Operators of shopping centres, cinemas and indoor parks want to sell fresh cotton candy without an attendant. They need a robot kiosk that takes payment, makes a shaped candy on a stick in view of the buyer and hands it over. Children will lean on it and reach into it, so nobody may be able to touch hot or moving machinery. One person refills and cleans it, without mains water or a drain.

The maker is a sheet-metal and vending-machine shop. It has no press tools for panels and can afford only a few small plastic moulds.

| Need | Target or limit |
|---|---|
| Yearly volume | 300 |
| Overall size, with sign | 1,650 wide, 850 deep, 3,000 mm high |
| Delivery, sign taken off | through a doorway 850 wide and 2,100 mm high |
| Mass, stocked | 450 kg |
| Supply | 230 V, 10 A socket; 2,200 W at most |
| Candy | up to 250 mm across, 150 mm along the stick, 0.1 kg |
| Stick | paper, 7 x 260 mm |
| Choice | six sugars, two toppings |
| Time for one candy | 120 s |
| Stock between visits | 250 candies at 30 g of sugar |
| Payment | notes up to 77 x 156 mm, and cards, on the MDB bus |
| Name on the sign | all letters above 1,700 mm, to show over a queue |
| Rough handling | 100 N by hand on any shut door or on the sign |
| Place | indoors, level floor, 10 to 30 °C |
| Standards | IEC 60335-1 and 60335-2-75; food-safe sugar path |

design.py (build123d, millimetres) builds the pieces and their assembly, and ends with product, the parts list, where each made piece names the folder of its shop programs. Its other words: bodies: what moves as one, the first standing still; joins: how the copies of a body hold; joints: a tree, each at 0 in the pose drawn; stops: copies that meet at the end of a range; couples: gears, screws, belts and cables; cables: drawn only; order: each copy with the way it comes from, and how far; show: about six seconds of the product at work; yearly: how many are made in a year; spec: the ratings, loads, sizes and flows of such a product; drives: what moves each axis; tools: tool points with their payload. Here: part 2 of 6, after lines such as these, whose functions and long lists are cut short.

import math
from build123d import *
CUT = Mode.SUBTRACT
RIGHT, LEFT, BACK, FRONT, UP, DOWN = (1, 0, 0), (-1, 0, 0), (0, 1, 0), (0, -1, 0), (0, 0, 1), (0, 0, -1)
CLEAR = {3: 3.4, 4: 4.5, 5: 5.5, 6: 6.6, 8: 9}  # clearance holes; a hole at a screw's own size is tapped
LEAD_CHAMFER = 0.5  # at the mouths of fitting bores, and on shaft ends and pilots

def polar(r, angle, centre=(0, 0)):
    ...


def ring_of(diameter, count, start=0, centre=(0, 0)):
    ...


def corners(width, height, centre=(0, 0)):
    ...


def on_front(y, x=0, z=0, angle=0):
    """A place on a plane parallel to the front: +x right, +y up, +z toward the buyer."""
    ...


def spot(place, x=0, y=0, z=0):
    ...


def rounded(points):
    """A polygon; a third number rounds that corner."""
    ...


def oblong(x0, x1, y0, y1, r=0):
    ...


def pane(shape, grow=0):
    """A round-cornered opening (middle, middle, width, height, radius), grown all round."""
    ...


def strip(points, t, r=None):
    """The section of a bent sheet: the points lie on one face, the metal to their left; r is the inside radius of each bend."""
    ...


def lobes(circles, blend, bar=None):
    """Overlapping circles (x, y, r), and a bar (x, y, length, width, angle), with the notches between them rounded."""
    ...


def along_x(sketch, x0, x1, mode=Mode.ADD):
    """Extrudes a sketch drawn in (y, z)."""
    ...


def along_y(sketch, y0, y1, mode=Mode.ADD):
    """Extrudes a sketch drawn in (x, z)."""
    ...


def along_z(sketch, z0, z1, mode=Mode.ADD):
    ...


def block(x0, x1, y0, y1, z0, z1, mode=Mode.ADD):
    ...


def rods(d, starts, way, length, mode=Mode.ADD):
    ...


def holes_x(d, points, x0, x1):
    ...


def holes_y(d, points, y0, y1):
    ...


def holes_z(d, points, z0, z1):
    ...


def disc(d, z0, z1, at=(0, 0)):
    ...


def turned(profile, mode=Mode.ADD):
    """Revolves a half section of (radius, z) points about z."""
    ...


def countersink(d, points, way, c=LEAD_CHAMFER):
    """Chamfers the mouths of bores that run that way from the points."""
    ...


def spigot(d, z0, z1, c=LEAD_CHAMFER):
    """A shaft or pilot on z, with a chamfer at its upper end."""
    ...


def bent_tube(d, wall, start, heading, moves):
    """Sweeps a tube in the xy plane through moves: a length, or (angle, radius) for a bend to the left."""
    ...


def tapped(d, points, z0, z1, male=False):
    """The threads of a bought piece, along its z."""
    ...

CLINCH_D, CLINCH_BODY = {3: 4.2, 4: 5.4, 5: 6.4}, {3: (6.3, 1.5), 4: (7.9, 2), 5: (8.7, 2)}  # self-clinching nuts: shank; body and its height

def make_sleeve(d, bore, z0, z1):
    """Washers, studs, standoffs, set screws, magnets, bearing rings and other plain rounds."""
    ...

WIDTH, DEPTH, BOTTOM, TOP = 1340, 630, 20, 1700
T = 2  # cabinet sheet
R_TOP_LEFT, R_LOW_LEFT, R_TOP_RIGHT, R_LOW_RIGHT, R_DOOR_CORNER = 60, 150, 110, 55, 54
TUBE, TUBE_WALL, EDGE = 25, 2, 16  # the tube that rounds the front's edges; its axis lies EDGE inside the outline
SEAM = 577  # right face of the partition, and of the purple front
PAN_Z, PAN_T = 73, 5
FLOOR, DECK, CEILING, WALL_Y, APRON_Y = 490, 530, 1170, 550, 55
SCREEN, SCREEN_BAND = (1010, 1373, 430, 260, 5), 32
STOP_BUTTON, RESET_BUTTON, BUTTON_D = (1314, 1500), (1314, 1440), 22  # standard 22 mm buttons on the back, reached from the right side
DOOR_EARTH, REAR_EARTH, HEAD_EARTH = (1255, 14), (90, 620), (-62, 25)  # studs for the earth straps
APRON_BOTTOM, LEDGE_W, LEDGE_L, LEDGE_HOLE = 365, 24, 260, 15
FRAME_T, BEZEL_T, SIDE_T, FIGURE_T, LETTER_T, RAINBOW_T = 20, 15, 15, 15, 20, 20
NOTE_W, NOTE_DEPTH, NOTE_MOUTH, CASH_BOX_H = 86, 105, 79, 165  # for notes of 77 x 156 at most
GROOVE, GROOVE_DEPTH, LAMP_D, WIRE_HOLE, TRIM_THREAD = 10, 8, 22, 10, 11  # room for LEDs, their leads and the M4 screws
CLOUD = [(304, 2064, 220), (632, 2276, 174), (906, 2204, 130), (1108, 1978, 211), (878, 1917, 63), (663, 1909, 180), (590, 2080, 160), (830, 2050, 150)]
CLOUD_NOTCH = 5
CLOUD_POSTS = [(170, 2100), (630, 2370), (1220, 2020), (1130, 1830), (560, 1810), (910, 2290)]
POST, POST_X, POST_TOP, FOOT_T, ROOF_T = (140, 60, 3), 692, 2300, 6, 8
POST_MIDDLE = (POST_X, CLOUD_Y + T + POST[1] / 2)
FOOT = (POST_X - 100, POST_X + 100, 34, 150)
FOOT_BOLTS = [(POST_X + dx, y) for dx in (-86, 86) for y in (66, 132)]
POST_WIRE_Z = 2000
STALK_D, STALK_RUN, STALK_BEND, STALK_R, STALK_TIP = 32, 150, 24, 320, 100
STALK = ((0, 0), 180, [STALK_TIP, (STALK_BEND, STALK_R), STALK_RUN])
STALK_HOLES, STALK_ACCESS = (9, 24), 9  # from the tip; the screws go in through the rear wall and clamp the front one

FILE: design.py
STALK_ENDS = [(1061, 2458, 81), (-24, 1904, 226)]  # tip and heading
STARS = [(1064, 2470, 121, 83), (-17, 1888, 96, 25)]  # middle, radius and the angle of one point
STAR_T, STAR_SLOT, STAR_LAMP = 45, 30, 13  # the lamp's middle lies this far past the stalk's tip


def make_sign_plate():
    with BuildPart() as p:
        along_z(lobes([(x, z, r - 1) for x, z, r in CLOUD], CLOUD_NOTCH + 1), -T, 0)
        holes_z(CLEAR[4], CLOUD_POSTS, -T, 0)
        holes_z(20, [(POST_X, POST_WIRE_Z)], -T, 0)
    return p.part


def make_sign_post():
    w, d, wall = POST
    with BuildPart() as p:
        along_z(pane((0, 0, w, d, 2 * wall)), 0, POST_TOP - TOP - FOOT_T)
        along_z(pane((0, 0, w, d, 2 * wall), -wall), 0, POST_TOP - TOP - FOOT_T, CUT)
        holes_y(20, [(0, POST_WIRE_Z - TOP - FOOT_T)], -d / 2, 0)
    return p.part


def foot_plate(left, right, t, hole):
    along_z(oblong(left, right, *FOOT[2:], 6), 0, t)
    holes_z(hole, FOOT_BOLTS, 0, t)
    holes_z(20, [POST_MIDDLE], 0, t)


def make_sign_foot():
    with BuildPart() as p:
        foot_plate(*FOOT[:2], FOOT_T, CLEAR[8])
    return p.part


def make_roof_plate():
    """It spans the roof, and leads the sign's weight and a push on it into the partition and the shell's right shoulder"""
    with BuildPart() as p:
        foot_plate(SEAM, WIDTH - R_TOP_RIGHT, ROOF_T, 8)
    return p.part


def make_stalk():
    """Its tip is the origin, and it runs back along -x."""
    with BuildPart() as p:
        bent_tube(STALK_D, TUBE_WALL, *STALK)
        holes_z(CLEAR[4], [(-s, 0) for s in STALK_HOLES], -STALK_D / 2, 0)
        holes_z(STALK_ACCESS, [(-s, 0) for s in STALK_HOLES], 0, STALK_D / 2)
    return p.part


def star_seat(k):
    """The stalk's tip and heading, seen from the star's middle."""
    return Location((STALK_ENDS[k][0] - STARS[k][0], STALK_ENDS[k][1] - STARS[k][1], 0), (0, 0, STALK_ENDS[k][2]))


def stalk_slot(k):
    return star_seat(k) * oblong(-STALK_TIP, 7, -STALK_D / 2 - 0.3, STALK_D / 2 + 0.3, 7)


def star(k):
    """The stalk lies in a slot in its back."""
    _, _, r, first = STARS[k]
    along_z(rounded([(*polar(r * (0.48 if n % 2 else 1.06), first + 36 * n), 8 if n % 2 else 11) for n in range(10)]), 0, STAR_T)
    along_z(stalk_slot(k), 0, STAR_SLOT, CUT)
    holes_z(4, [spot(star_seat(k), -s)[:2] for s in STALK_HOLES], STAR_SLOT, STAR_SLOT + 12.5)
    holes_z(LAMP_D, [spot(star_seat(k), STAR_LAMP)[:2]], 0, GROOVE_DEPTH)


def make_upper_star():
    with BuildPart() as p:
        star(0)
    return p.part


def make_lower_star():
    with BuildPart() as p:
        star(1)
    return p.part


def make_monitor():
    """Open-frame touch monitor; its flange lies behind the door's skin."""
    _, _, w, h, _ = SCREEN
    with BuildPart() as p:
        along_z(pane((0, 0, w - 1, h - 1, 5)), 0, T + BEZEL_T - 2)
        along_z(pane((0, 0, w + 36, h + 30, 5)), -2, 0)
        along_z(pane((0, 0, w + 4, h + 10, 5)), -42, -2)
        holes_z(CLEAR[4], corners(w + 20, 200), -2, 0)
    return p.part


def dovetails(play, mode):
    """The rails on which the cash box slides onto the acceptor."""
    for x in (-25, 25):
        along_z(rounded([(x - 4 - play, 52), (x - 6 - play, 48 - play), (x + 6 + play, 48 - play), (x + 4 + play, 52)]), -NOTE_DEPTH, -36, mode)


def make_note_acceptor():
    with BuildPart() as p:
        along_z(pane((0, 0, 98, 136, 7)), 0, 12)
        for y in (-42, 46):
            along_z(pane((0, y, 82, 32, 3)), 11, 12, CUT)
        along_x(rounded([(-18, 12), (22, 12), (12, 30, 3), (-8, 30, 3)]), -42, 42)
        block(-NOTE_MOUTH / 2, NOTE_MOUTH / 2, 1, 3.5, 14, 30, CUT)
        block(-NOTE_W / 2, NOTE_W / 2, -52, 52, -NOTE_DEPTH, 0)
        dovetails(0.1, CUT)
        holes_z(4, corners(60, 120), 0, 10)
    return p.part


def make_cash_box():
    """The acceptor's stacker, which takes 400 notes upright; it slides off backward once it is unlocked"""
    with BuildPart() as p:
        along_y(oblong(-NOTE_W / 2, NOTE_W / 2, 36, NOTE_DEPTH, 4).mirror(Plane.XZ), 52, 52 + CASH_BOX_H)
        dovetails(0, Mode.ADD)
        rods(16, [(0, 80, -NOTE_DEPTH)], DOWN, 2)
    return p.part


def make_card_reader():
    with BuildPart() as p:
        along_x(rounded([(-54, 0), (54, 0), (54, 44, 4), (-54, 36, 4)]), -40, 40)
        along_z(pane((0, 4, 56, 72, 3)), 36, 46, CUT)
        holes_z(3, [(x, 45) for x in (-18, -6, 6, 18)], 42, 46)  # lamps
        holes_z(4, [(0, 50.5), (33, -28)], 37, 46)  # lens and sounder
        holes_z(4, corners(56, 80), 0, 10)
    return p.part


def make_reader_face():
    with BuildPart() as p:
        along_z(pane((0, 4, 55.6, 71.6, 3)), 36, 37.5)
        along_z(pane((0, 17, 48, 32, 1)), 37.2, 37.5, CUT)  # display
        rods(8, [(x, y, 37.5) for x in (-18, 0, 18) for y in (-10, -24)], UP, 0.5)  # keys
    return p.part


# ---------------------------------------------------------------- motors: face on z = 0, shaft along +z; catalogue sizes
MOTORS = {  # square, length, hole pitch, thread, pilot, shaft
    35: (35.2, 34, 26, 3, 22, 5), 42: (42.3, 40, 31, 3, 22, 5), 57: (57, 56, 47.14, 4, 38.1, 8), "57 short": (57, 41, 47.14, 4, 38.1, 8), "57 long": (57, 76, 47.14, 4, 38.1, 8)}
GEARBOXES = {  # motor, its length, gearbox diameter and length, hole circle, thread, pilot, collar, shaft, key, end thread
    "large": (57, 56, 52, 53, 40, 5, 32, 16, 12, 4, 4), "small": (42.3, 38, 36, 35, 28, 3, 22, 11, 8, 3, 3)}
GEARMOTOR_D, GEARMOTOR_L, GEARMOTOR_HOLES = 37, 52, [(-15.5, 0), (15.5, 0)]
SHAFT_IN = 12  # how far a shaft is drawn into its case


def motor_section(size):
    h, c = size / 2, size * 0.11
    return rounded([(i * a, j * b) for i, j, order in ((1, 1, 1), (-1, 1, -1), (-1, -1, 1), (1, -1, -1)) for a, b in ((h, h - c), (h - c, h))[::order]])


def motor_holes(kind):
    return corners(MOTORS[kind][2], MOTORS[kind][2])


def make_motor(kind):
    size, length, _, thread, pilot, shaft = MOTORS[kind]
    with BuildPart() as p:
        along_z(motor_section(size), -length, 0)
        spigot(pilot, 0, 1.6)
        holes_z(thread, motor_holes(kind), -8, 0)
        holes_z(thread, motor_holes(kind), -length, 8 - length)
        holes_z(shaft + 0.1, [(0, 0)], -SHAFT_IN - 0.1, 1.6)
    return p.part


def motor_threads(kind):
    length, thread = MOTORS[kind][1], MOTORS[kind][3]
    return tapped(thread, motor_holes(kind), 0, -8) + tapped(thread, motor_holes(kind), -length, 8 - length)


def make_shaft(d, length, flat=True):
    """A motor's shaft, with its flat toward +x."""
    with BuildPart() as p:
        spigot(d, -SHAFT_IN, length)
        if flat:
            block(d / 2 - 0.5, d, -d, d, 4, length, CUT)
    return p.part


def make_gearmotor():
    with BuildPart() as p:
        disc(GEARMOTOR_D, -24, 0)
        disc(34, -GEARMOTOR_L, -24)
        spigot(12, 0, 1.6)
        holes_z(3, GEARMOTOR_HOLES, -7, 0)
        holes_z(6.1, [(0, 0)], -SHAFT_IN - 0.1, 1.6)
    return p.part


def gearbox_holes(kind):
    return ring_of(GEARBOXES[kind][4], 4, 45)


def make_geared_stepper(kind):
    size, length, d, box, _, thread, pilot, collar, *_ = GEARBOXES[kind]
    with BuildPart() as p:
        disc(d, -box, 0)
        spigot(pilot, 0, 2)
        along_z(motor_section(size), -box - length, -box)
        holes_z(thread, gearbox_holes(kind), -9, 0)
        holes_z(3, COVER_HOLES, -box - length, 8 - box - length)
        holes_z(collar + 0.1, [(0, 0)], -SHAFT_IN - 0.1, 2)
    return p.part


def geared_threads(kind):
    back = -GEARBOXES[kind][1] - GEARBOXES[kind][3]
    return tapped(GEARBOXES[kind][5], gearbox_holes(kind), 0, -9) + tapped(3, COVER_HOLES, back, back + 8)


def output_thread(kind, seat):
    return tapped(GEARBOXES[kind][-1], [(0, 0)], seat + LINK_T - 0.5, seat - 4)


def make_keyed_output(kind, seat):
    """A gearbox's output: a collar up to seat, then the shaft with its key toward +x and a thread in its end."""
    *_, collar, shaft, key, thread = GEARBOXES[kind]
    with BuildPart() as p:
        disc(collar, -SHAFT_IN, seat)
        spigot(shaft, seat, seat + LINK_T - 0.5)
        block(0, shaft / 2 + 0.4 * key, -key / 2, key / 2, seat, seat + LINK_T - 1.5)
        holes_z(thread, [(0, 0)], seat - 4, seat + LINK_T)
    return p.part


# ---------------------------------------------------------------- arm: a link has x along it, z toward the buyer, and its back on z = 0
SHOULDER, UPPER_L, FORE_L = (610, 630), 180, 168
UPPER_ANGLE, FORE_ANGLE, SPINDLE_ANGLE = -35.3, 58, 59
LINK_W, LINK_T, LINK_GAP = 36, 10, 2
BRACKET_Y, BRACKET_T, BOX_RIGHT, BOX_TOP, BOX_T = 296, 3, 646, 665, 1.5
UPPER_Y = BRACKET_Y - 4
FORE_Y = UPPER_Y - LINK_T - LINK_GAP
SPINDLE_D, DOME, BLOCK_END, COVER_END, SOCKET_D, SOCKET_END, STICK_TIP = 54, 22, 26, 70, 22, 149, 351
STICK_D, STICK_L = 7, 260
WRIST_OUT = LINK_T + 3 + SPINDLE_D / 2  # from the forearm's back to the stick
STICK_Y = FORE_Y - WRIST_OUT
ELBOW = polar(UPPER_L, UPPER_ANGLE, SHOULDER)
WRIST = polar(FORE_L, FORE_ANGLE, ELBOW)
UPPER, FORE, HAND = on_front(UPPER_Y, *SHOULDER, UPPER_ANGLE), on_front(FORE_Y, *ELBOW, FORE_ANGLE), on_front(STICK_Y, *WRIST, SPINDLE_ANGLE)
SPINDLE = HAND * Rot(0, 90, 0)  # z along the stick, +x toward the forearm
SHOULDER_FACE = on_front(BRACKET_Y + BRACKET_T, *SHOULDER)
CAP_T, SHOULDER_CAP, ELBOW_CAP = 8, 36, 27
COVER_W, COVER_WALL, COVER_HOLES = 48, 2.2, [(-15.5, -15.5), (15.5, 15.5)]  # motor covers behind the links
COVER_RIM, COVER_DRAFT, CABLE_NOTCH, CONDUIT_D = -0.5, 1, 27, 12  # the conduit's 8.5 bore is filled to 45 % by 21 cores
GEARED_L = GEARBOXES["small"][1] + GEARBOXES["small"][3]
SHOULDER_MAGNET, ELBOW_MAGNET, ELBOW_SENSOR, WRIST_SENSOR = (34, -13), (30, 13), (UPPER_L - 30, 13), 33  # home switches
SHOULDER_SENSOR = spot(UPPER, *SHOULDER_MAGNET)[::2]
SHOULDER_BOLTS = [(y, z) for y in (325, 385) for z in (520, 575)]
BOX_SCREWS = [(BRACKET_Y + 16, z) for z in (515, 570)]
ARM_CABLE_HOLE, CONDUIT_HOLE = (SHOULDER[0], 560), (440, 525)
PLUNGERS, SOCKET_SET_Z, SOCKET_START, LEAD_IN = (104, 130), 79, COVER_END + 2, 5  # the mouth finds a stick that is 5 off
TWIRL_BORE, SENSOR_GAP, SENSOR_TAIL, SENSOR_WAY = 3, 4, 16, 8  # a fixed probe in the hollow shaft looks at the stick's end; its lead leaves the block sideways
REST = (round(ELBOW[0]) + 4, UPPER_Y + 40)


def make_shoulder_bracket():
    right, top = BOX_RIGHT - BOX_T, BOX_TOP - BOX_T - 1
    with BuildPart() as p:
        along_z(strip([(SEAM, BRACKET_Y + 105), (SEAM, BRACKET_Y), (right, BRACKET_Y), (right, BRACKET_Y + 26)], BRACKET_T), FLOOR + 1, top)
        holes_y(GEARBOXES["large"][6] + 0.3, [SHOULDER], BRACKET_Y, BRACKET_Y + BRACKET_T)
        holes_y(CLEAR[5], ring_of(GEARBOXES["large"][4], 4, 45, SHOULDER), BRACKET_Y, BRACKET_Y + BRACKET_T)
        holes_y(4, [SHOULDER_SENSOR], BRACKET_Y, BRACKET_Y + BRACKET_T)
        holes_x(CLINCH_D[5], SHOULDER_BOLTS, SEAM, SEAM + BRACKET_T)
        holes_x(CLINCH_D[4], BOX_SCREWS, right - BRACKET_T, right)
    return p.part


def make_shoulder_box():
    with BuildPart() as p:
        along_y(strip([(BOX_RIGHT, FLOOR + 0.5), (BOX_RIGHT, BOX_TOP), (SEAM + 0.5, BOX_TOP)], BOX_T), BRACKET_Y, WALL_Y - 0.5)
        holes_x(CLEAR[4], BOX_SCREWS, BOX_RIGHT - BOX_T, BOX_RIGHT)
        holes_x(20.3, [CONDUIT_HOLE], BOX_RIGHT - BOX_T, BOX_RIGHT)
    return p.part


def make_arm_socket():
    """M23 panel socket with a keyway; its flange lies on z = 0."""
    with BuildPart() as p:
        turned([(0, -16), (10, -16), (10, 0), (13.5, 0), (13.5, 3), (11.5, 3), (11.5, 13), (9, 13), (9, 4), (0, 4)])
        block(0, 10, -1.1, 1.1, 4, 13, CUT)
    return p.part


def make_arm_plug():
    """Its coupling ring and its body are one solid"""
    with BuildPart() as p:
        turned([(0, 13), (11.5, 13), (11.5, 5), (13.5, 5), (13.5, 22), (11, 24), (11, 38), (8, 44), (0, 44)])
    return p.part


def link(length, kind, tail):
    """A bar keyed on the last gearbox at its origin, with the seat of the next one at length."""
    *_, shaft, key, _ = GEARBOXES[kind]
    pilot, collar = GEARBOXES["small"][6:8]
    screws = [(length + x, y) for x, y in gearbox_holes("small")]
    along_z(oblong(-LINK_W / 2, length + tail, -LINK_W / 2, LINK_W / 2, LINK_W / 2), 0, LINK_T)
    holes_z(shaft + 0.02, [(0, 0)], 0, LINK_T)
    block(0, shaft / 2 + 0.4 * key + 0.2, -key / 2 - 0.02, key / 2 + 0.02, 0, LINK_T, CUT)
    holes_z(pilot + 0.1, [(length, 0)], 0, 2.3)
    countersink(shaft + 0.02, [(0, 0, 0)], UP)
    countersink(pilot + 0.1, [(length, 0, 0)], UP)
    holes_z(collar + 2, [(length, 0)], 0, LINK_T)
    holes_z(CLEAR[3], screws, 0, LINK_T)
    holes_z(5.9, screws, LINK_T - 3.2, LINK_T)


def make_upper_link():
    with BuildPart() as p:
        link(UPPER_L, "large", LINK_W / 2)
        holes_z(4, [ELBOW_SENSOR], 0, LINK_T)
        holes_z(4.1, [SHOULDER_MAGNET], 0, 2)
    return p.part


def make_forearm():
    with BuildPart() as p:
        link(FORE_L, "small", WRIST_SENSOR + 8)
        holes_z(4, [(FORE_L + WRIST_SENSOR, 0)], 0, LINK_T)
        holes_z(4.1, [ELBOW_MAGNET], 0, 2)
    return p.part


def cap(d, screw):
    turned([(CLEAR[screw] / 2, 0), (d / 2, 0), (d / 2, CAP_T - 1.5), (d / 2 - 1.5, CAP_T), (screw + 0.5, CAP_T), (screw + 0.5, 3), (CLEAR[screw] / 2, 3)])


def make_shoulder_cap():
    with BuildPart() as p:
        cap(SHOULDER_CAP, 4)
    return p.part


def make_elbow_cap():
    with BuildPart() as p:
        cap(ELBOW_CAP, 3)
    return p.part


def cover_body(less=0):
    """The motor cover as one solid, with its draft; or what lies less under its skin."""
    floor = less - GEARED_L - COVER_WALL
    with BuildPart() as p:
        extrude(Plane.XY.offset(floor) * pane((0, 0, COVER_W, COVER_W, 9), -less), COVER_RIM - floor, dir=UP, taper=-COVER_DRAFT)
        fillet(p.edges().group_by(Axis.Z)[0], COVER_WALL + 0.6 - less)
    return p.part


def make_motor_cover():
    with BuildPart() as p:
        add(cover_body())
        add(cover_body(COVER_WALL), mode=CUT)
        holes_z(CLEAR[3], COVER_HOLES, -GEARED_L - COVER_WALL, -GEARED_L)
        half = CONDUIT_D / 2 + 1
        along_x(rounded([(-half - 1.5, 0), (-half, -CABLE_NOTCH, 4), (half, -CABLE_NOTCH, 4), (half + 1.5, 0)]), -COVER_W, COVER_W, CUT)
    return p.part


WRIST_SHAFT_END, WRIST_SET = 8, 17  # from the stick's axis toward the forearm
BLOCK_SCREWS = [(-13, -13), (-13, 13)]


def make_wrist_output():
    with BuildPart() as p:
        disc(GEARBOXES["small"][7], -SHAFT_IN, LINK_T + 2)
        spigot(8, 0, WRIST_OUT - WRIST_SHAFT_END)
        block(3.5, 5, -5, 5, WRIST_OUT - WRIST_SET - 5, WRIST_OUT, CUT)
    return p.part


def make_wrist_block():
    r = SPINDLE_D / 2
    with BuildPart() as p:
        turned([(0, -DOME), (r, -DOME, 16), (r, BLOCK_END), (0, BLOCK_END)])
        holes_x(8.02, [(0, 0)], WRIST_SHAFT_END - 2, r)
        countersink(8.02, [(r, 0, 0)], LEFT, 2 * LEAD_CHAMFER)
        holes_z(3, [(0, 0)], SENSOR_WAY, BLOCK_END)
        holes_y(8, [(0, SENSOR_WAY)], -3, r)
        holes_z(4, [(WRIST_SET, 0)], 0, 14)
        holes_z(4.5, [(WRIST_SET, 0)], 14, BLOCK_END)
        holes_z(CLEAR[3], BLOCK_SCREWS, -DOME, BLOCK_END)
        holes_z(6.5, BLOCK_SCREWS, -DOME, -4)
    return p.part


TWIRL_FACE = BLOCK_END + MOTORS[35][1]
NOSE_SCREWS = [(-13, 13), (13, -13)]


def make_twirl_motor():
    back = -MOTORS[35][1]
    with BuildPart() as p:
        add(make_motor(35))
        holes_z(TWIRL_BORE, [(0, 0)], back, 0)
        holes_z(9, [(0, 0)], back, back + 3)
    return p.part


def make_twirl_shaft():
    with BuildPart() as p:
        add(make_shaft(5, 24))
        holes_z(TWIRL_BORE, [(0, 0)], -SHAFT_IN, 24)
    return p.part


def make_socket_sensor():
    """Its thread is in the wrist block, and its thin sleeve ends just short of the seated stick."""
    with BuildPart() as p:
        disc(3, SENSOR_TAIL, BLOCK_END)
        along_z(rounded(ring_of(5.5 / math.cos(math.pi / 6), 6)), BLOCK_END, BLOCK_END + 2.5)
        disc(1.6, BLOCK_END, STICK_TIP - STICK_L - SENSOR_GAP)
    return p.part


def make_spindle_cover():
    r = SPINDLE_D / 2
    with BuildPart() as p:
        turned([(0, BLOCK_END + 0.3), (r, BLOCK_END + 0.3), (r, COVER_END, 3), (0, COVER_END)])
        along_z(motor_section(MOTORS[35][0] + 1), BLOCK_END, TWIRL_FACE, CUT)
        holes_z(MOTORS[35][4] + 0.6, [(0, 0)], TWIRL_FACE, TWIRL_FACE + 2)
        holes_z(8, [(0, 0)], TWIRL_FACE, COVER_END)
        holes_z(CLEAR[3], NOSE_SCREWS, TWIRL_FACE, COVER_END)
        holes_z(6.4, NOSE_SCREWS, TWIRL_FACE + 4, COVER_END)
        holes_x(4.3, [(0, WRIST_SENSOR)], r - 2.5, r)
        holes_y(12, [(0, TWIRL_FACE - 10)], 0, r)
    return p.part


def make_socket():
    r, floor, bore = SOCKET_D / 2, STICK_TIP - STICK_L, STICK_D / 2 + 0.1
    with BuildPart() as p:
        turned([(2.51, SOCKET_START + LEAD_CHAMFER), (2.51 + LEAD_CHAMFER, SOCKET_START), (r - 0.5, SOCKET_START), (r, SOCKET_START + 0.5), (r, SOCKET_END - 1), (r - 1, SOCKET_END), (bore + LEAD_IN, SOCKET_END), (bore, SOCKET_END - LEAD_IN), (bore, floor), (2.51, floor)])
        holes_x(4, [(0, z) for z in (SOCKET_SET_Z, *PLUNGERS)], 0, r)
    return p.part


def make_plunger():
    """Spring ball plunger; the tip of its ball, pushed back 0.5 by the stick, is at z = 0."""
    with BuildPart() as p:
        turned([(0, 0), (0.8, 0), (1.2, 0.8), (2, 0.8), (2, 7.5), (0, 7.5)])
    return p.part


def make_barrel_sensor(d, length):
    """Its eye is at z = 0 and looks along +z."""
    return make_sleeve(d, 0, -length, 0)


def make_button(head, high):
    """A 22 mm push button; its head and its contact block are one solid"""
    with BuildPart() as p:
        turned([(0, -40), (BUTTON_D / 2, -40), (BUTTON_D / 2, 0), (14.5, 0), (14.5, high - 10), (head / 2, high - 9), (head / 2, high, 4), (0, high)])
    return p.part


def make_camera():
    """An M12 barrel with a hexagon head round its eye."""
    with BuildPart() as p:
        disc(12, -11, 0)
        along_z(rounded(ring_of(17 / math.cos(math.pi / 6), 6)), -2, 0)
    return p.part


def make_rest():
    with BuildPart() as p:
        turned([(0, 0), (10, 0), (8.4, -5), (0, -5)])
    return p.part


# shaping knife under the ceiling: a blunt blade that dents the floss and cuts nothing
KNIFE, KNIFE_L, KNIFE_W, KNIFE_T, KNIFE_ANGLE = (985, 1108), 170, 28, 3, 22
KNIFE_PLACE = on_front(STICK_Y + KNIFE_T / 2, *KNIFE, KNIFE_ANGLE)
KNIFE_HOLES, KNIFE_ROLLER = [(20, 5), (50, 5)], (-25, 2)
KNIFE_SCREWS = [(KNIFE[0] + dx, STICK_Y + 22) for dx in (15, 48)]
LAMP = (860, 140)
LAMP_SCREWS = [(LAMP[0] + dx, LAMP[1]) for dx in (-110, 110)]


def make_knife():
    with BuildPart() as p:
        along_z(rounded([(-KNIFE_L / 2, -KNIFE_W / 2, 18), (KNIFE_L / 2, -KNIFE_W / 2, 3), (KNIFE_L / 2, KNIFE_W / 2, 3), (-KNIFE_L / 2, KNIFE_W / 2, 3)]), 0, KNIFE_T)
        holes_z(CLEAR[4], KNIFE_HOLES, 0, KNIFE_T)
        holes_z(4, [KNIFE_ROLLER], 0, KNIFE_T)
    return p.part


def make_knife_roller():
    with BuildPart() as p:
        turned([(2.1, 0), (13, 0), (13, 2), (6, 2), (6, 10), (13, 10), (13, 12), (2.1, 12)])
    return p.part


def make_knife_bracket():
    face = STICK_Y + KNIFE_T / 2
    with BuildPart() as p:
        along_x(strip([(face + 32, CEILING), (face, CEILING), (face, KNIFE[1] + 2)], T), KNIFE[0] + 5, KNIFE[0] + 58)
        holes_z(CLEAR[4], KNIFE_SCREWS, CEILING - T, CEILING)
        holes_y(CLINCH_D[4], [spot(KNIFE_PLACE, *h)[::2] for h in KNIFE_HOLES], face, face + T)
    return p.part


def make_lamp():
    with BuildPart() as p:
        along_z(pane((0, 0, 240, 50, 4)), -2, 0)
        along_z(pane((0, 0, 200, 46, 8)), -14, -2)
        holes_z(CLEAR[4], [(-110, 0), (110, 0)], -2, 0)
    return p.part


# ---------------------------------------------------------------- spinning head: z = 0 is the top of its plate; below the bowl's rim
HEAD, HEAD_Z, HEAD_PLATE_T = (1170, 260), 420, 4
HEAD_PLACE = Location((*HEAD, HEAD_Z))
BOWL_D, BOWL_RIM, BOWL_DEPTH, BOWL_T, BOWL_OPEN, BAFFLE_D, BAFFLE_H = 270, 304, 100, 1, 160, 180, 66
BOWL_BENDS, BAFFLE_ANGLE = (5, 2), 359.8
BOWL_SCREWS = ring_of(290, 3, 30, HEAD)
COLLAR_H, COLLAR_T, COLLAR_SLOPE = 22, 1.5, 65  # the rim stands on a cone, 20 above the lid's bolts, so that a stick which sinks on it stays off the head
RIM_Z = DECK + COLLAR_H
BOWL_Z = RIM_Z - BOWL_DEPTH
NOZZLE, BOWL_EARTH = polar(112, 25, HEAD), polar(112, 205, HEAD)  # in the trough between baffle and wall, which drains into the funnel
AIR_BOX_X, AIR_BOX_Z, AIR_BOX_WAY = 960, 368, (1020, 330)
RAIL_DX, RAIL_W, RAIL_T, MOUNT_H = 65, 30, 8, 16
MOUNTS = [(dx, dy) for dx in (-RAIL_DX, RAIL_DX) for dy in (-55, 135)]
RAIL_TOP = HEAD_Z - HEAD_PLATE_T - MOUNT_H
HEAD_MOTOR, FUNNEL = (0, 172), (-42, 92)
DRAIN = (HEAD[0] + FUNNEL[0], HEAD[1] + FUNNEL[1])
AIR_BOX_HOLES = [HEAD, DRAIN, NOZZLE]
BEARING, HOUSING_H, HOUSING_D = (15, 32, 9), 60, 48  # 6002
HOUSING_SCREWS, FORMER_SCREWS, CUP_SCREWS = ring_of(60, 4, 45), ring_of(40, 3, 90), ring_of(28, 4, 45)
THERMOCOUPLE, PYROMETER, COIL_BORE = (0, -42), (-25, -15), 64  # one guards the coil, the other reads the cup's black underside
THERMOCOUPLE_IN, THERMOCOUPLE_HOLE = 6, 7.5  # its hole is blind, so that laminate parts it from the potted coil
CUT_OUT, CUT_OUT_L, CUT_OUT_GAP = (25, -15), 34, 1  # a thermal cut-out in the heater's live core faces the cup
FORMER_T, COIL_T, CUP_Z, CUP_D, CUP_H, CUP_BORE, CUP_FLOOR, LID_T, RIM_BOLTS = 10, 10, 85, 105, 22, 85, 4, 3, 24
RIM_CIRCLE = (CUP_D + CUP_BORE) / 2
LID_BOLTS = [*ring_of(RIM_CIRCLE, RIM_BOLTS), (0, 0)]
SLIT_W, SLIT_DEPTH = 5, 0.3  # the melt leaves through these
PULLEY_D, PULLEY_FLANGE, BELT_W, BELT_T, BELT_Z = 36, 41, 8, 1.2, -22
PULLEY_SET_Z, PULLEY_END = -10.5, BELT_Z - BELT_W / 2 - 2.5
PIPE_D, PIPE_Z, SPINDLE_BORE = 8, (-68, CUP_Z + 11), 11
STANDPIPE, BUSH_L, BUSH_FLANGE, BUSH_BORE = CUP_Z + 9, 8, 1, PIPE_D + 0.5  # the spindle ends above the inner disc, and a bush closes it round the pipe
BUSH_PRESS = 0.2  # its interference, by which its bore closes too
DEFLECTOR_D, DEFLECTOR_H, DEFLECTOR_HUB, DEFLECTOR_THREAD = 42, 9, (12, 2.5), 6.5  # it turns the jet outward, and screens the lid's holes
TEE_Z = (PIPE_Z[0] - 18, PIPE_Z[0] + 11)  # wash water joins the sugar's way under the pipe
NECK_D, NECK_Z = 14, (HOUSING_H + 2, CUP_Z - 9)  # it keeps the cup's heat from the upper bearing
PIPE_SCREWS = [(dx, -58) for dx in (-12, 12)]


def make_head_rail():
    with BuildPart() as p:
        block(-RAIL_W / 2, RAIL_W / 2, APRON_Y, WALL_Y, -RAIL_T, 0)
        holes_z(6, [(0, HEAD[1] + dy) for _, dy in MOUNTS[:2]], -RAIL_T, 0)
    return p.part


def make_mount():
    with BuildPart() as p:
        disc(20, 0, MOUNT_H)
        disc(6, -RAIL_T, MOUNT_H + 12)
    return p.part


def make_head_plate():
    with BuildPart() as p:
        along_z(rounded([(-80, -72, 8), (80, -72, 8), (80, 150, 8), (36, 208, 8), (-36, 208, 8), (-80, 150, 8)]), -HEAD_PLATE_T, 0)
        holes_z(24, [(0, 0)], -HEAD_PLATE_T, 0)
        holes_z(MOTORS[57][4] + 0.3, [HEAD_MOTOR], -HEAD_PLATE_T, 0)
        holes_z(CLEAR[4], corners(MOTORS[57][2], MOTORS[57][2], HEAD_MOTOR), -HEAD_PLATE_T, 0)
        holes_z(4, HOUSING_SCREWS + PIPE_SCREWS, -HEAD_PLATE_T, 0)
        holes_z(CLEAR[6], MOUNTS, -HEAD_PLATE_T, 0)
        holes_z(6, [HEAD_EARTH], -HEAD_PLATE_T, 0)
        holes_z(10.3, [FUNNEL], -HEAD_PLATE_T, 0)
    return p.part


def make_housing():
    seat, width, r = BEARING[1] / 2, BEARING[2], HOUSING_D / 2
    with BuildPart() as p:
        turned([(seat + 0.5, 0), (36, 0), (36, 6), (r, 6), (r, HOUSING_H), (seat + 0.5, HOUSING_H), (seat, HOUSING_H - 0.5), (seat, HOUSING_H - width),
                (14, HOUSING_H - width), (14, width), (seat, width), (seat, 0.5)])
        holes_z(CLEAR[4], HOUSING_SCREWS, 0, 6)
        holes_z(3, FORMER_SCREWS, HOUSING_H - 8, HOUSING_H)
    return p.part


def make_head_spindle():
    r, bore, neck, (low, high) = BEARING[0] / 2, SPINDLE_BORE / 2, NECK_D / 2, NECK_Z
    with BuildPart() as p:
        turned([(bore, PULLEY_END), (r - 0.5, PULLEY_END), (r, PULLEY_END + 0.5), (r, HOUSING_H), (9.5, HOUSING_H), (9.5, low), (neck, low), (neck, high), (9.5, high), (9.5, CUP_Z - 7),
                (20, CUP_Z - 7), (20, CUP_Z), (7, CUP_Z), (7, STANDPIPE - LEAD_CHAMFER), (7 - LEAD_CHAMFER, STANDPIPE), (bore, STANDPIPE)])
        holes_z(4, CUP_SCREWS, CUP_Z - 7, CUP_Z)
    return p.part

def make_pipe_bush():
    """Its flange lies on z = 0."""
    bore, r = BUSH_BORE / 2, (SPINDLE_BORE + BUSH_PRESS) / 2
    with BuildPart() as p:
        turned([(bore, LEAD_CHAMFER - BUSH_L), (bore + LEAD_CHAMFER, -BUSH_L), (r - 0.3, -BUSH_L), (r, 0.3 - BUSH_L), (r, 0), (6.5, 0), (6.5, BUSH_FLANGE), (bore, BUSH_FLANGE)])
    return p.part


def make_deflector():
    """It hangs under the lid, which lies on z = 0."""
    r, (hub, gap) = DEFLECTOR_D / 2, DEFLECTOR_HUB
    with BuildPart() as p:
        turned([(0, -DEFLECTOR_H), (1.5, -DEFLECTOR_H), (8, -4), (r, -4), (r, -gap), (hub / 2, -gap), (hub / 2, 0), (0, 0)])
        holes_z(3, [(0, 0)], -DEFLECTOR_THREAD, 0)
    return p.part


def make_wash_tee():
    """Sugar comes from below by a 10 mm hose, and water from the rear by a 6 mm one. Their sockets and non-return valves, and the toothed collet that grips the pipe, aren't drawn"""
    low, high = TEE_Z
    with BuildPart() as p:
        disc(18, low, high)
        rods(11, [(0, 0, low + 10)], BACK, 22)
        holes_z(PIPE_D - 1, [(0, 0)], low, high)
        holes_z(PIPE_D, [(0, 0)], PIPE_Z[0], high)
        holes_y(4, [(0, low + 10)], 0, 22)
    return p.part


def pulley(bore, top):
    r, flange, low, high = PULLEY_D / 2, PULLEY_FLANGE / 2, BELT_Z - BELT_W / 2 - 0.5, BELT_Z + BELT_W / 2 + 0.5
    turned([(bore / 2, PULLEY_END), (flange, PULLEY_END), (flange, low), (r, low), (r, high), (flange, high), (flange, high + 2), (14, high + 2), (14, -5.5), (9.5, -5.5), (9.5, top), (bore / 2, top)])
    holes_x(4, [(0, PULLEY_SET_Z)], 0, 14)
    countersink(bore, [(0, 0, top)], DOWN)


def make_spindle_pulley():
    with BuildPart() as p:
        pulley(BEARING[0] + 0.02, 0)
    return p.part


def make_motor_pulley():
    with BuildPart() as p:
        pulley(MOTORS[57][5] + 0.02, -3)
    return p.part


def make_belt():
    run = (0, HEAD_MOTOR[1] / 2, PULLEY_D, HEAD_MOTOR[1] + PULLEY_D, PULLEY_D / 2)
    with BuildPart() as p:
        along_z(Face(pane(run, BELT_T).wire(), [pane(run).wire()]), BELT_Z - BELT_W / 2, BELT_Z + BELT_W / 2)
    return p.part


def make_former():
    with BuildPart() as p:
        turned([(14.5, 0), (55, 0), (55, FORMER_T), (14.5, FORMER_T)])
        holes_z(CLEAR[3], FORMER_SCREWS, 0, FORMER_T)
        holes_z(4, [PYROMETER, CUT_OUT], 0, FORMER_T)
        holes_z(4, [THERMOCOUPLE], 0, THERMOCOUPLE_HOLE)
    return p.part


def make_cup():
    r = CUP_D / 2
    with BuildPart() as p:
        turned([(7.02, 0), (r - 0.5, 0), (r, 0.5), (r, CUP_H), (CUP_BORE / 2, CUP_H), (CUP_BORE / 2, CUP_FLOOR), (7.02, CUP_FLOOR)])
        holes_z(CLEAR[4], CUP_SCREWS, 0, CUP_FLOOR)
        holes_z(3, ring_of(RIM_CIRCLE, RIM_BOLTS), CUP_H - 8, CUP_H)
        with Locations((0, 0, CUP_H)), PolarLocations(RIM_CIRCLE / 2, RIM_BOLTS, 180 / RIM_BOLTS):
            Box(14, SLIT_W, 2 * SLIT_DEPTH, mode=CUT)
    return p.part


def make_inner_disc():
    with BuildPart() as p:
        disc(76, 0, 2)
        holes_z(14.4, [(0, 0)], 0, 2)
        holes_z(CLEAR[4], CUP_SCREWS, 0, 2)
    return p.part


def make_head_lid():
    with BuildPart() as p:
        disc(CUP_D, 0, LID_T)
        holes_z(CLEAR[3], LID_BOLTS, 0, LID_T)
        holes_z(7, ring_of(30, 6), 0, LID_T)
    return p.part


def make_pipe_bracket():
    with BuildPart() as p:
        along_x(strip([(14, -40), (-36, -40), (-36, -HEAD_PLATE_T), (-68, -HEAD_PLATE_T)], T), -20, 20)
        holes_z(PIPE_D + 0.2, [(0, 0)], -44, -38)
        holes_z(CLEAR[4], PIPE_SCREWS, -10, 0)
    return p.part


def make_centre_pipe():
    return make_sleeve(PIPE_D, PIPE_D - 1, *PIPE_Z)


def make_funnel():
    with BuildPart() as p:
        turned([(4, -22), (5, -22), (5, 0), (7, 0), (28, 25), (27, 25.8), (4, 0.5)])
    return p.part


def make_bowl():
    """Its bottom is on z = 0."""
    r = BOWL_D / 2
    with BuildPart() as p:
        revolve(Plane.XZ * strip([(BOWL_OPEN / 2, 0), (r, 0), (r, BOWL_DEPTH), (BOWL_RIM / 2, BOWL_DEPTH)], BOWL_T, BOWL_BENDS), Axis.Z)
        holes_z(CLEAR[3], [(x - HEAD[0], y - HEAD[1]) for x, y in BOWL_SCREWS], BOWL_DEPTH, BOWL_DEPTH + BOWL_T)
        holes_z(10, [FUNNEL], 0, BOWL_T)
        for d, (x, y) in ((6.2, NOZZLE), (6, BOWL_EARTH)):
            holes_z(d, [(x - HEAD[0], y - HEAD[1])], 0, BOWL_T)
    return p.part


COLLAR_BEND, COLLAR_RISE = 3, COLLAR_H - COLLAR_T * math.cos(math.radians(COLLAR_SLOPE))
COLLAR = [(BOWL_D / 2 + 2.5, 0), (BOWL_RIM / 2 + 2, 0), (BOWL_RIM / 2 + 2 + COLLAR_RISE / math.tan(math.radians(COLLAR_SLOPE)), COLLAR_RISE)]


def make_collar():
    """Drawn upside down, the face that carries the bowl on z = 0."""
    with BuildPart() as p:
        revolve(Plane.XZ * strip(COLLAR, COLLAR_T, COLLAR_BEND), Axis.Z)
        holes_z(CLINCH_D[3], [(x - HEAD[0], HEAD[1] - y) for x, y in BOWL_SCREWS], 0, COLLAR_T)
    return p.part


def make_baffle():
    """It is seal-welded to the bowl's floor, and keeps the wash water in the trough."""
    with BuildPart() as p:
        revolve(Plane.XZ * oblong(BAFFLE_D / 2 - BOWL_T, BAFFLE_D / 2, 0, BAFFLE_H), Axis.Z, BAFFLE_ANGLE)
    return p.part


def make_nozzle():
    with BuildPart() as p:
        turned([(0, -16), (2.5, -16), (2.5, -6), (3, -6), (3, 0), (5.5, 0), (5.5, 7), (2, 12), (0, 12)])
    return p.part


# ---------------------------------------------------------------- sugar, air and water
SUGAR_Z, SUGAR_Y = 1300, (110, 400)
SUGAR_LEDGE_Y = sum(SUGAR_Y) / 2
SUGAR_SCREWS = [(x, SUGAR_LEDGE_Y + dy) for x in (SEAM + LEDGE_HOLE, WIDTH - T - LEDGE_HOLE) for dy in (-100, 100)]
DOSER_PITCH, POCKET_R, POCKET_D, WHEEL_D, WHEEL_T, BASE_D, BASE_FLOOR, BASE_H = 114, 30, 11, 78, 6, 112, 14, 32
# A base lifts off two sealed pegs, its motor's drive dog and the spigot of its outlet, and so goes back one way only.
SEAL_BORE, SEAL_GROOVE, SEAL_W, SEAL_CORD, SEAL_LEAD = 14.2, 11.7, 2, 1.5, 1.5  # O-rings, squeezed 17 %
DOG_D, DOG_FLATS, DOG_Z, DOG_BORE_Z, DOG_SET_Z, DOG_SEAL_Z = 14, 10, (0.5, BASE_FLOOR + WHEEL_T - 0.5), 12.5, 5, 10
SPIGOT_D, SPIGOT_H, SPIGOT_SEAL_Z, WELD_ROOM = 13.8, 11, 6.5, (22, 2.5)  # a recess in the base clears the spigot's weld
SUGARS = [(680 + DOSER_PITCH * k, 190) for k in range(6)]
TOPPINGS = [(800 + DOSER_PITCH * k, 325) for k in range(2)]
DOSERS = [Location((x, y, SUGAR_Z)) for x, y in SUGARS + TOPPINGS]
TOPPING_DROPS = [(x, y + POCKET_R) for x, y in TOPPINGS]
SHIELD_Z, SHIELD_SCREWS = BASE_FLOOR + WHEEL_T + 0.4, [polar(43.5, 180), polar(43.5, 25)]  # not opposite: the window can't come over the outlet
SHIELD_THREAD = 12
CANISTER_D, CANISTER_WALL, CANISTER_H = 100, 3, 290  # 2 litres
MANIFOLD_D, MANIFOLD_WALL, MANIFOLD_X, MANIFOLD_R, MANIFOLD_LEG = 12, 1, (622, 1302), 30, 50  # 0.85 l/s of air runs at 11 m/s
DROP_D, HOSE_D = 8, 10
MANIFOLD_Y, MANIFOLD_Z = SUGARS[0][1] + POCKET_R, SUGAR_Z - T - MANIFOLD_D / 2
MANIFOLD_END = MANIFOLD_Y + MANIFOLD_R + MANIFOLD_LEG
MANIFOLD = ((MANIFOLD_X[0], MANIFOLD_END), 270, [MANIFOLD_LEG, (90, MANIFOLD_R), MANIFOLD_X[1] - MANIFOLD_X[0] - 2 * MANIFOLD_R, (90, MANIFOLD_R), MANIFOLD_LEG])
SUGAR_TUBE_HOLES = [(MANIFOLD_X[1], z) for z in (MANIFOLD_Z - 38, 296)]
BLOWER, BLOWER_HOLES = (MANIFOLD_X[0] + 22, MANIFOLD_END + 42), [(-24, 0), (24, 0)]
FAN, FAN_W, FAN_H, AIR_HOSE = (1170, 345), 240, 90, 56
FAN_SCREWS, FAN_OUTLET = corners(FAN_W - 20, FAN_W - 20, FAN), (1231, CEILING + T + FAN_H / 2)
AIR_INLET, DUCT_R = (FAN_OUTLET[0], 450), 40
WATER_TANK, WASTE_TANK, PUMP = (780, 300, 260, 340, 235), (1120, 270, 200, 260, 200), (975, 480)
PUMP_SCREWS = [(PUMP[0] + dx, PUMP[1]) for dx in (-32, 32)]
VALVE = (1090, 480)
VALVE_SCREWS = [(VALVE[0] + dx, VALVE[1]) for dx in (-32, 32)]
NECK, NECK_H, NECK_PITCH = 50, 18, 4
NECKS = [(x, y + d / 4, PAN_Z + h + NECK_H) for x, y, _, d, h in (WATER_TANK, WASTE_TANK)]
SPEAKERS = [(740, 507), (970, 95)]  # clear of the ways on which the cans slide out
SPEAKER_SCREWS = [(x + dx, y) for x, y in SPEAKERS for dx in (-38, 38)]


def make_sugar_deck():
    front, rear = SUGAR_Y
    with BuildPart() as p:
        along_x(strip([(rear, SUGAR_Z - 25), (rear, SUGAR_Z), (front, SUGAR_Z), (front, SUGAR_Z - 25)], T), SEAM + 3, WIDTH - T - 3)
        holes_z(12.3, SUGARS + TOPPINGS, SUGAR_Z - T, SUGAR_Z)
        holes_z(DROP_D, [(x, MANIFOLD_Y) for x, _ in SUGARS], SUGAR_Z - T, SUGAR_Z)
        holes_z(HOSE_D, TOPPING_DROPS, SUGAR_Z - T, SUGAR_Z)
        holes_z(CLEAR[3], [(x + dx, y) for x, y in SUGARS + TOPPINGS for dx, _ in GEARMOTOR_HOLES], SUGAR_Z - T, SUGAR_Z)
        holes_z(CLEAR[4], SUGAR_SCREWS + [(BLOWER[0] + dx, BLOWER[1]) for dx, _ in BLOWER_HOLES], SUGAR_Z - T, SUGAR_Z)
    return p.part


def make_manifold():
    """It is seal-welded to the deck round each of its holes."""
    with BuildPart() as p:
        bent_tube(MANIFOLD_D, MANIFOLD_WALL, *MANIFOLD)
        holes_z(DROP_D, [(x, MANIFOLD_Y) for x, _ in SUGARS], 0, MANIFOLD_D)
    return p.part


def make_doser_base():
    r, socket = BASE_D / 2, CANISTER_D / 2 + 0.15
    with BuildPart() as p:
        turned([(SEAL_BORE / 2, 0), (r, 0), (r, BASE_H), (socket + 1, BASE_H), (socket, BASE_H - 1), (socket, SHIELD_Z), (WHEEL_D / 2 + 0.3, SHIELD_Z), (WHEEL_D / 2 + 0.3, BASE_FLOOR), (SEAL_BORE / 2, BASE_FLOOR)])
        holes_z(DROP_D, [(0, POCKET_R)], 0, BASE_FLOOR)
        holes_z(SEAL_BORE, [(0, POCKET_R)], 0, SPIGOT_H + 0.5)
        holes_z(WELD_ROOM[0], [(0, POCKET_R)], 0, WELD_ROOM[1])
        countersink(SEAL_BORE, [(0, 0, 0), (0, POCKET_R, WELD_ROOM[1])], UP, SEAL_LEAD)
        holes_z(7, GEARMOTOR_HOLES, 0, 3.5)
        holes_z(3, SHIELD_SCREWS, SHIELD_Z - SHIELD_THREAD, SHIELD_Z)
    return p.part


def sealed_peg(d, z0, z1, seal_z):
    spigot(d, z0, z1, SEAL_LEAD)
    turned([(SEAL_GROOVE / 2, seal_z - SEAL_W / 2), (d, seal_z - SEAL_W / 2), (d, seal_z + SEAL_W / 2), (SEAL_GROOVE / 2, seal_z + SEAL_W / 2)], CUT)


def make_drive_dog():
    """It stays on the motor's shaft; its two flats press on the wheel with 11 MPa at 1 N m."""
    with BuildPart() as p:
        sealed_peg(DOG_D, *DOG_Z, DOG_SEAL_Z)
        for side in (-1, 1):
            block(-DOG_D, DOG_D, *sorted((side * DOG_FLATS / 2, side * DOG_D)), BASE_FLOOR - 0.5, DOG_Z[1], CUT)
        holes_z(6.02, [(0, 0)], DOG_Z[0], DOG_BORE_Z)
        countersink(6.02, [(0, 0, DOG_Z[0])], UP)
        holes_x(3, [(0, DOG_SET_Z)], 0, DOG_D / 2)
    return p.part


def make_drop_spigot():
    with BuildPart() as p:
        sealed_peg(SPIGOT_D, 0, SPIGOT_H, SPIGOT_SEAL_Z)
        holes_z(DROP_D, [(0, 0)], 0, SPIGOT_H)
    return p.part


def make_dosing_wheel():
    with BuildPart() as p:
        disc(WHEEL_D, 0, WHEEL_T)
        holes_z(POCKET_D, ring_of(2 * POCKET_R, 8, 22.5), 0, WHEEL_T)
        with BuildSketch():
            Circle(DOG_D / 2 + 0.1)
            Rectangle(2 * DOG_D, DOG_FLATS + 0.2, mode=Mode.INTERSECT)
        extrude(amount=WHEEL_T, mode=CUT)
    return p.part


def make_shield():
    """It covers the outlet; sugar fills the wheel through its window on the other side."""
    with BuildPart() as p:
        disc(CANISTER_D - 2 * CANISTER_WALL - 0.6, 0, 1)
        along_z(pane((0, -POCKET_R + 3, 40, 18, 8)), 0, 1, CUT)
        holes_z(CLEAR[3], SHIELD_SCREWS, 0, 1)
    return p.part


LID_WALL, LID_SKIRT, LID_SQUEEZE = 3, 12, 0.6
BEAD_Z, BEAD, CATCH_W, CATCH_DEPTH = -7, 0.6, 4, 1  # the lid's bead snaps into a groove, against 28 N of the blower's pressure


def make_canister():
    bore = CANISTER_D - 2 * CANISTER_WALL
    with BuildPart() as p:
        add(make_sleeve(CANISTER_D, bore, 0, CANISTER_H))
        holes_z(bore + 2 * CATCH_DEPTH, [(0, 0)], CANISTER_H + BEAD_Z - CATCH_W / 2, CANISTER_H + BEAD_Z + CATCH_W / 2)
    return p.part


def make_canister_lid():
    """A soft plug, which keeps the blower's air from leaking out through the sugar."""
    rim, plug = CANISTER_D / 2 + 4, CANISTER_D / 2 - CANISTER_WALL + LID_SQUEEZE
    with BuildPart() as p:
        turned([(0, LID_WALL), (rim - 0.1, LID_WALL, 1.5), (rim, 0), (plug, 0), (plug - 0.1, BEAD_Z + 1.5), (plug - 0.1 + BEAD, BEAD_Z + 0.7), (plug - 0.1 + BEAD, BEAD_Z), (plug - 0.15, BEAD_Z - 2),
                (plug - 0.2, -LID_SKIRT, 1.5), (plug - 2.8, -LID_SKIRT, 0.5), (plug - LID_WALL, 0, 1), (0, 0)])
    return p.part


def make_blower():
    with BuildPart() as p:
        disc(70, -34, 0)
        disc(38, -58, -34)
        rods(MANIFOLD_D - 2 * MANIFOLD_WALL - 0.1, [(-22, 0, -MANIFOLD_D / 2)], FRONT, 50)
        holes_z(4, BLOWER_HOLES, -8, 0)
    return p.part


def make_mat():
    with BuildPart() as p:
        along_z(oblong(-320, 320, -20, 20, 3), -1.5, 0)
    return p.part


def make_fan():
    with BuildPart() as p:
        along_z(pane((0, 0, FAN_W, FAN_W, 8)), 0, FAN_H)
        holes_z(170, [(0, 0)], 0, FAN_H - 10)
        disc(90, 25, FAN_H - 10)
        rods(AIR_HOSE, [(FAN_OUTLET[0] - FAN[0], 0.4 * FAN_W, FAN_H / 2)], BACK, 60)
        holes_z(4, corners(FAN_W - 20, FAN_W - 20), 0, 10)
    return p.part


def make_air_duct():
    """It leads the filtered air behind the back wall, down into the air box."""
    with BuildPart() as p:
        bent_tube(AIR_HOSE + 2, 0.9, (0, 0), 0, [70, (90, DUCT_R), FAN_OUTLET[1] - AIR_INLET[1] - 2 * DUCT_R, (90, DUCT_R), 30])
    return p.part


def make_filter():
    with BuildPart() as p:
        along_z(pane((0, 0, FAN_W, FAN_W, 4)), -10, 0)
        along_z(pane((0, 0, FAN_W - 40, FAN_W - 40, 4)), -10, -2, CUT)
        with GridLocations(20, 20, 10, 10):
            Box(16, 16, 10, mode=CUT)
        holes_z(CLEAR[4], corners(FAN_W - 20, FAN_W - 20), -10, 0)
    return p.part


def make_tank(tank):
    _, _, w, d, h = tank
    with BuildPart() as p:
        along_z(pane((0, 0, w, d, 25)), 0, h)
        fillet(p.edges().group_by(Axis.Z)[-1], 15)
        disc(NECK, h, h + NECK_H, (0, d / 4))
        along_z(pane((0, 0, w, d, 25), -2), 2, h - 8, CUT)
        holes_z(NECK - 6, [(0, d / 4)], h - 8, h + NECK_H)
        along_x(strip([(25 - d / 2, h), (25 - d / 2, h + 30), (145 - d / 2, h + 30), (145 - d / 2, h)], 6, 8), -12, 12)  # handle
    return p.part


def make_can_cap():
    """It carries the hose's quick coupling, and a float switch on a stem."""
    with BuildPart() as p:
        turned([(5, 0), (NECK / 2, 0), (NECK / 2, -14), (NECK / 2 + 3, -14), (NECK / 2 + 3, 3), (8, 3), (8, 12), (5, 12)])
        disc(6, -60, 0, (13, 0))
    return p.part


def make_valve():
    """It sends the pump's water to the mist nozzle or, switched, to the head."""
    with BuildPart() as p:
        along_z(pane((0, 0, 80, 24, 4)), 0, 3)
        block(-24, 24, -12, 12, 3, 27)
        rods(24, [(0, 12, 16)], BACK, 32)
        rods(6, [(dx, 0, 27) for dx in (-15, 0, 15)], UP, 12)
        holes_z(CLEAR[4], [(-32, 0), (32, 0)], 0, 3)
    return p.part


def make_pump():
    with BuildPart() as p:
        along_z(pane((0, 0, 80, 30, 4)), 0, 3)
        block(-22, 22, -22, 22, 3, 47)
        rods(34, [(0, 22, 25)], BACK, 40)
        rods(6, [(dx, -10, 47) for dx in (-11, 11)], UP, 12)
        holes_z(CLEAR[4], [(-32, 0), (32, 0)], 0, 3)
    return p.part


def make_speaker():
    with BuildPart() as p:
        along_z(pane((0, 0, 90, 62, 20)), 0, 2)
        turned([(0, 2), (29, 2), (18, 18), (18, 28), (0, 28)])
        holes_z(CLEAR[4], [(-38, 0), (38, 0)], 0, 2)
    return p.part


# ---------------------------------------------------------------- stick bin and handler under the bay's floor
PLATE_T = 3
PICK_X, FEED_X, PICK_Z, WAIT_Z, HIGH_Z = 170, 440, 140, 190, 440
HOLDER_TAIL, HOLDER_FLOOR, HOLDER_END, EJECT, EJECTOR_TIP = 14, 10, 42, 50, PLATE_T - 0.5
BIN_X, BIN_Y, BIN_TOP = (222, 488), (45, 215), 400
ROLLER, ROLLER_D, ROLLER_SET, GROOVE_END = (150, 216), 60, 9, BIN_X[1] - BIN_X[0] - 2
THROAT, LIP_Z = 48, ROLLER[1] + 22  # nearly seven sticks wide, so that they can't arch; the roller stands 8 into the pile and stirs it
BIN_SCREWS = [(x, y) for x in (BIN_X[0] - 20, BIN_X[1] + 20) for y in (70, 190)]
CHUTE = [(128, 186), (STICK_Y + 0.8, PICK_Z - 4.3), (STICK_Y + 11.8, PICK_Z + 6.7)]  # a stick lies in its vee on the holder's axis
CHUTE_T, CHUTE_NOTCH = 2, (FEED_X - 32, FEED_X + 40)
CHUTE_SLOPE = math.degrees(math.atan2(CHUTE[1][1] - CHUTE[0][1], CHUTE[1][0] - CHUTE[0][0]))
CHUTE_SENSOR = Location((330, *CHUTE[1]), (CHUTE_SLOPE, 0, 0)) * Pos(0, -16, 0)
STICK_SENSOR_L = 35
EJECT_SENSOR, EJECT_TAB_Z = (BIN_X[1] - 12, STICK_Y, PICK_Z + 10), PICK_Z + 24  # it looks down on the stick's end, and on the rod until that is home
GUIDE_W, GUIDE_H, CAR_L, CAR_W, CAR_H, CAR_HOLES, END_STOP = 15, 10, 58, 32, 16, 25, 8  # MGN15H rail and carriage
CAR_DX, TRAVERSE_Y, COLUMN_Y = 42, 378, 346
TRAVERSE_START, TRAVERSE_HOLES = PICK_X + CAR_DX - CAR_L / 2 - END_STOP, [20, 100, 180, 260]
LIFT_START, LIFT_HOLES = PICK_Z - CAR_L / 2 - END_STOP, [20, 140, 220, 300, 340]
TRAVERSE_RAIL_SCREWS = [(TRAVERSE_START + s, TRAVERSE_Y) for s in TRAVERSE_HOLES]
SLED_Z = PAN_Z + CAR_H
TRAVERSE_SCREW, TRAVERSE_FACE, TAB_X = (425, 112), 526, FEED_X + 52
TRAVERSE_BRACKET_SCREWS = [(TRAVERSE_FACE - 20, y) for y in (412, 440)]
TRAVERSE_SENSOR, TRAVERSE_EYE = (456, 112), TAB_X + PLATE_T + 5  # it sees the nut's tab from 5 away
LIFT_SCREW, SHELF_Z, LEAD = (FEED_X - 64, 297), 152, 16
TURN_FACE, WEB_Z = STICK_Y + 17, WAIT_Z + 33
NUT_HOLES = [(-10, 0), (10, 0)]  # flanged Tr8 nut
LIFT_SENSOR, TURN_SENSOR = (FEED_X + 22, PICK_Z), (FEED_X + 36, WAIT_Z)
HOLDER = Location((FEED_X, STICK_Y, WAIT_Z))


def bin_side(x, out):
    """An upright with its foot folded outward."""
    points = [(x, BIN_TOP), (x, PAN_Z), (x + 30 * out, PAN_Z)]
    along_y(strip(points[::out], PLATE_T), *BIN_Y)
    holes_z(CLEAR[5], BIN_SCREWS, PAN_Z, PAN_Z + PLATE_T)


def make_bin_left():
    x = BIN_X[0]
    with BuildPart() as p:
        bin_side(x, -1)
        holes_x(12.3, [ROLLER], x - PLATE_T, x)
        holes_x(CLEAR[3], [(ROLLER[0] + dy, ROLLER[1]) for dy, _ in GEARMOTOR_HOLES], x - PLATE_T, x)
    return p.part


def make_bin_right():
    x = BIN_X[1]
    with BuildPart() as p:
        bin_side(x, 1)
        along_x(oblong(BIN_Y[1] - 10, STICK_Y + 21, PICK_Z - 30, PICK_Z + 33, 4), x, x + PLATE_T)
        holes_x(ROLLER_D + 0.4, [ROLLER], x, x + PLATE_T)
        holes_x(MOTORS[35][4] + 0.3, [(STICK_Y, PICK_Z)], x, x + PLATE_T)
        holes_x(CLEAR[3], EJECTOR_SCREWS, x, x + PLATE_T)
    return p.part


def make_sensor_tab():
    with BuildPart() as p:
        along_z(rounded([(BIN_X[1], STICK_Y - 8), (BIN_X[1], STICK_Y + 8), (BIN_X[1] - 20, STICK_Y + 8, 3), (BIN_X[1] - 20, STICK_Y - 8, 3)]), 0, PLATE_T)
        holes_z(4, [EJECT_SENSOR[:2]], 0, PLATE_T)
    return p.part


EJECTOR_SCREWS = [(STICK_Y + dy, PICK_Z + MOTORS[35][2] / 2) for dy in (-13, 13)] + [(STICK_Y - 13, PICK_Z - MOTORS[35][2] / 2)]
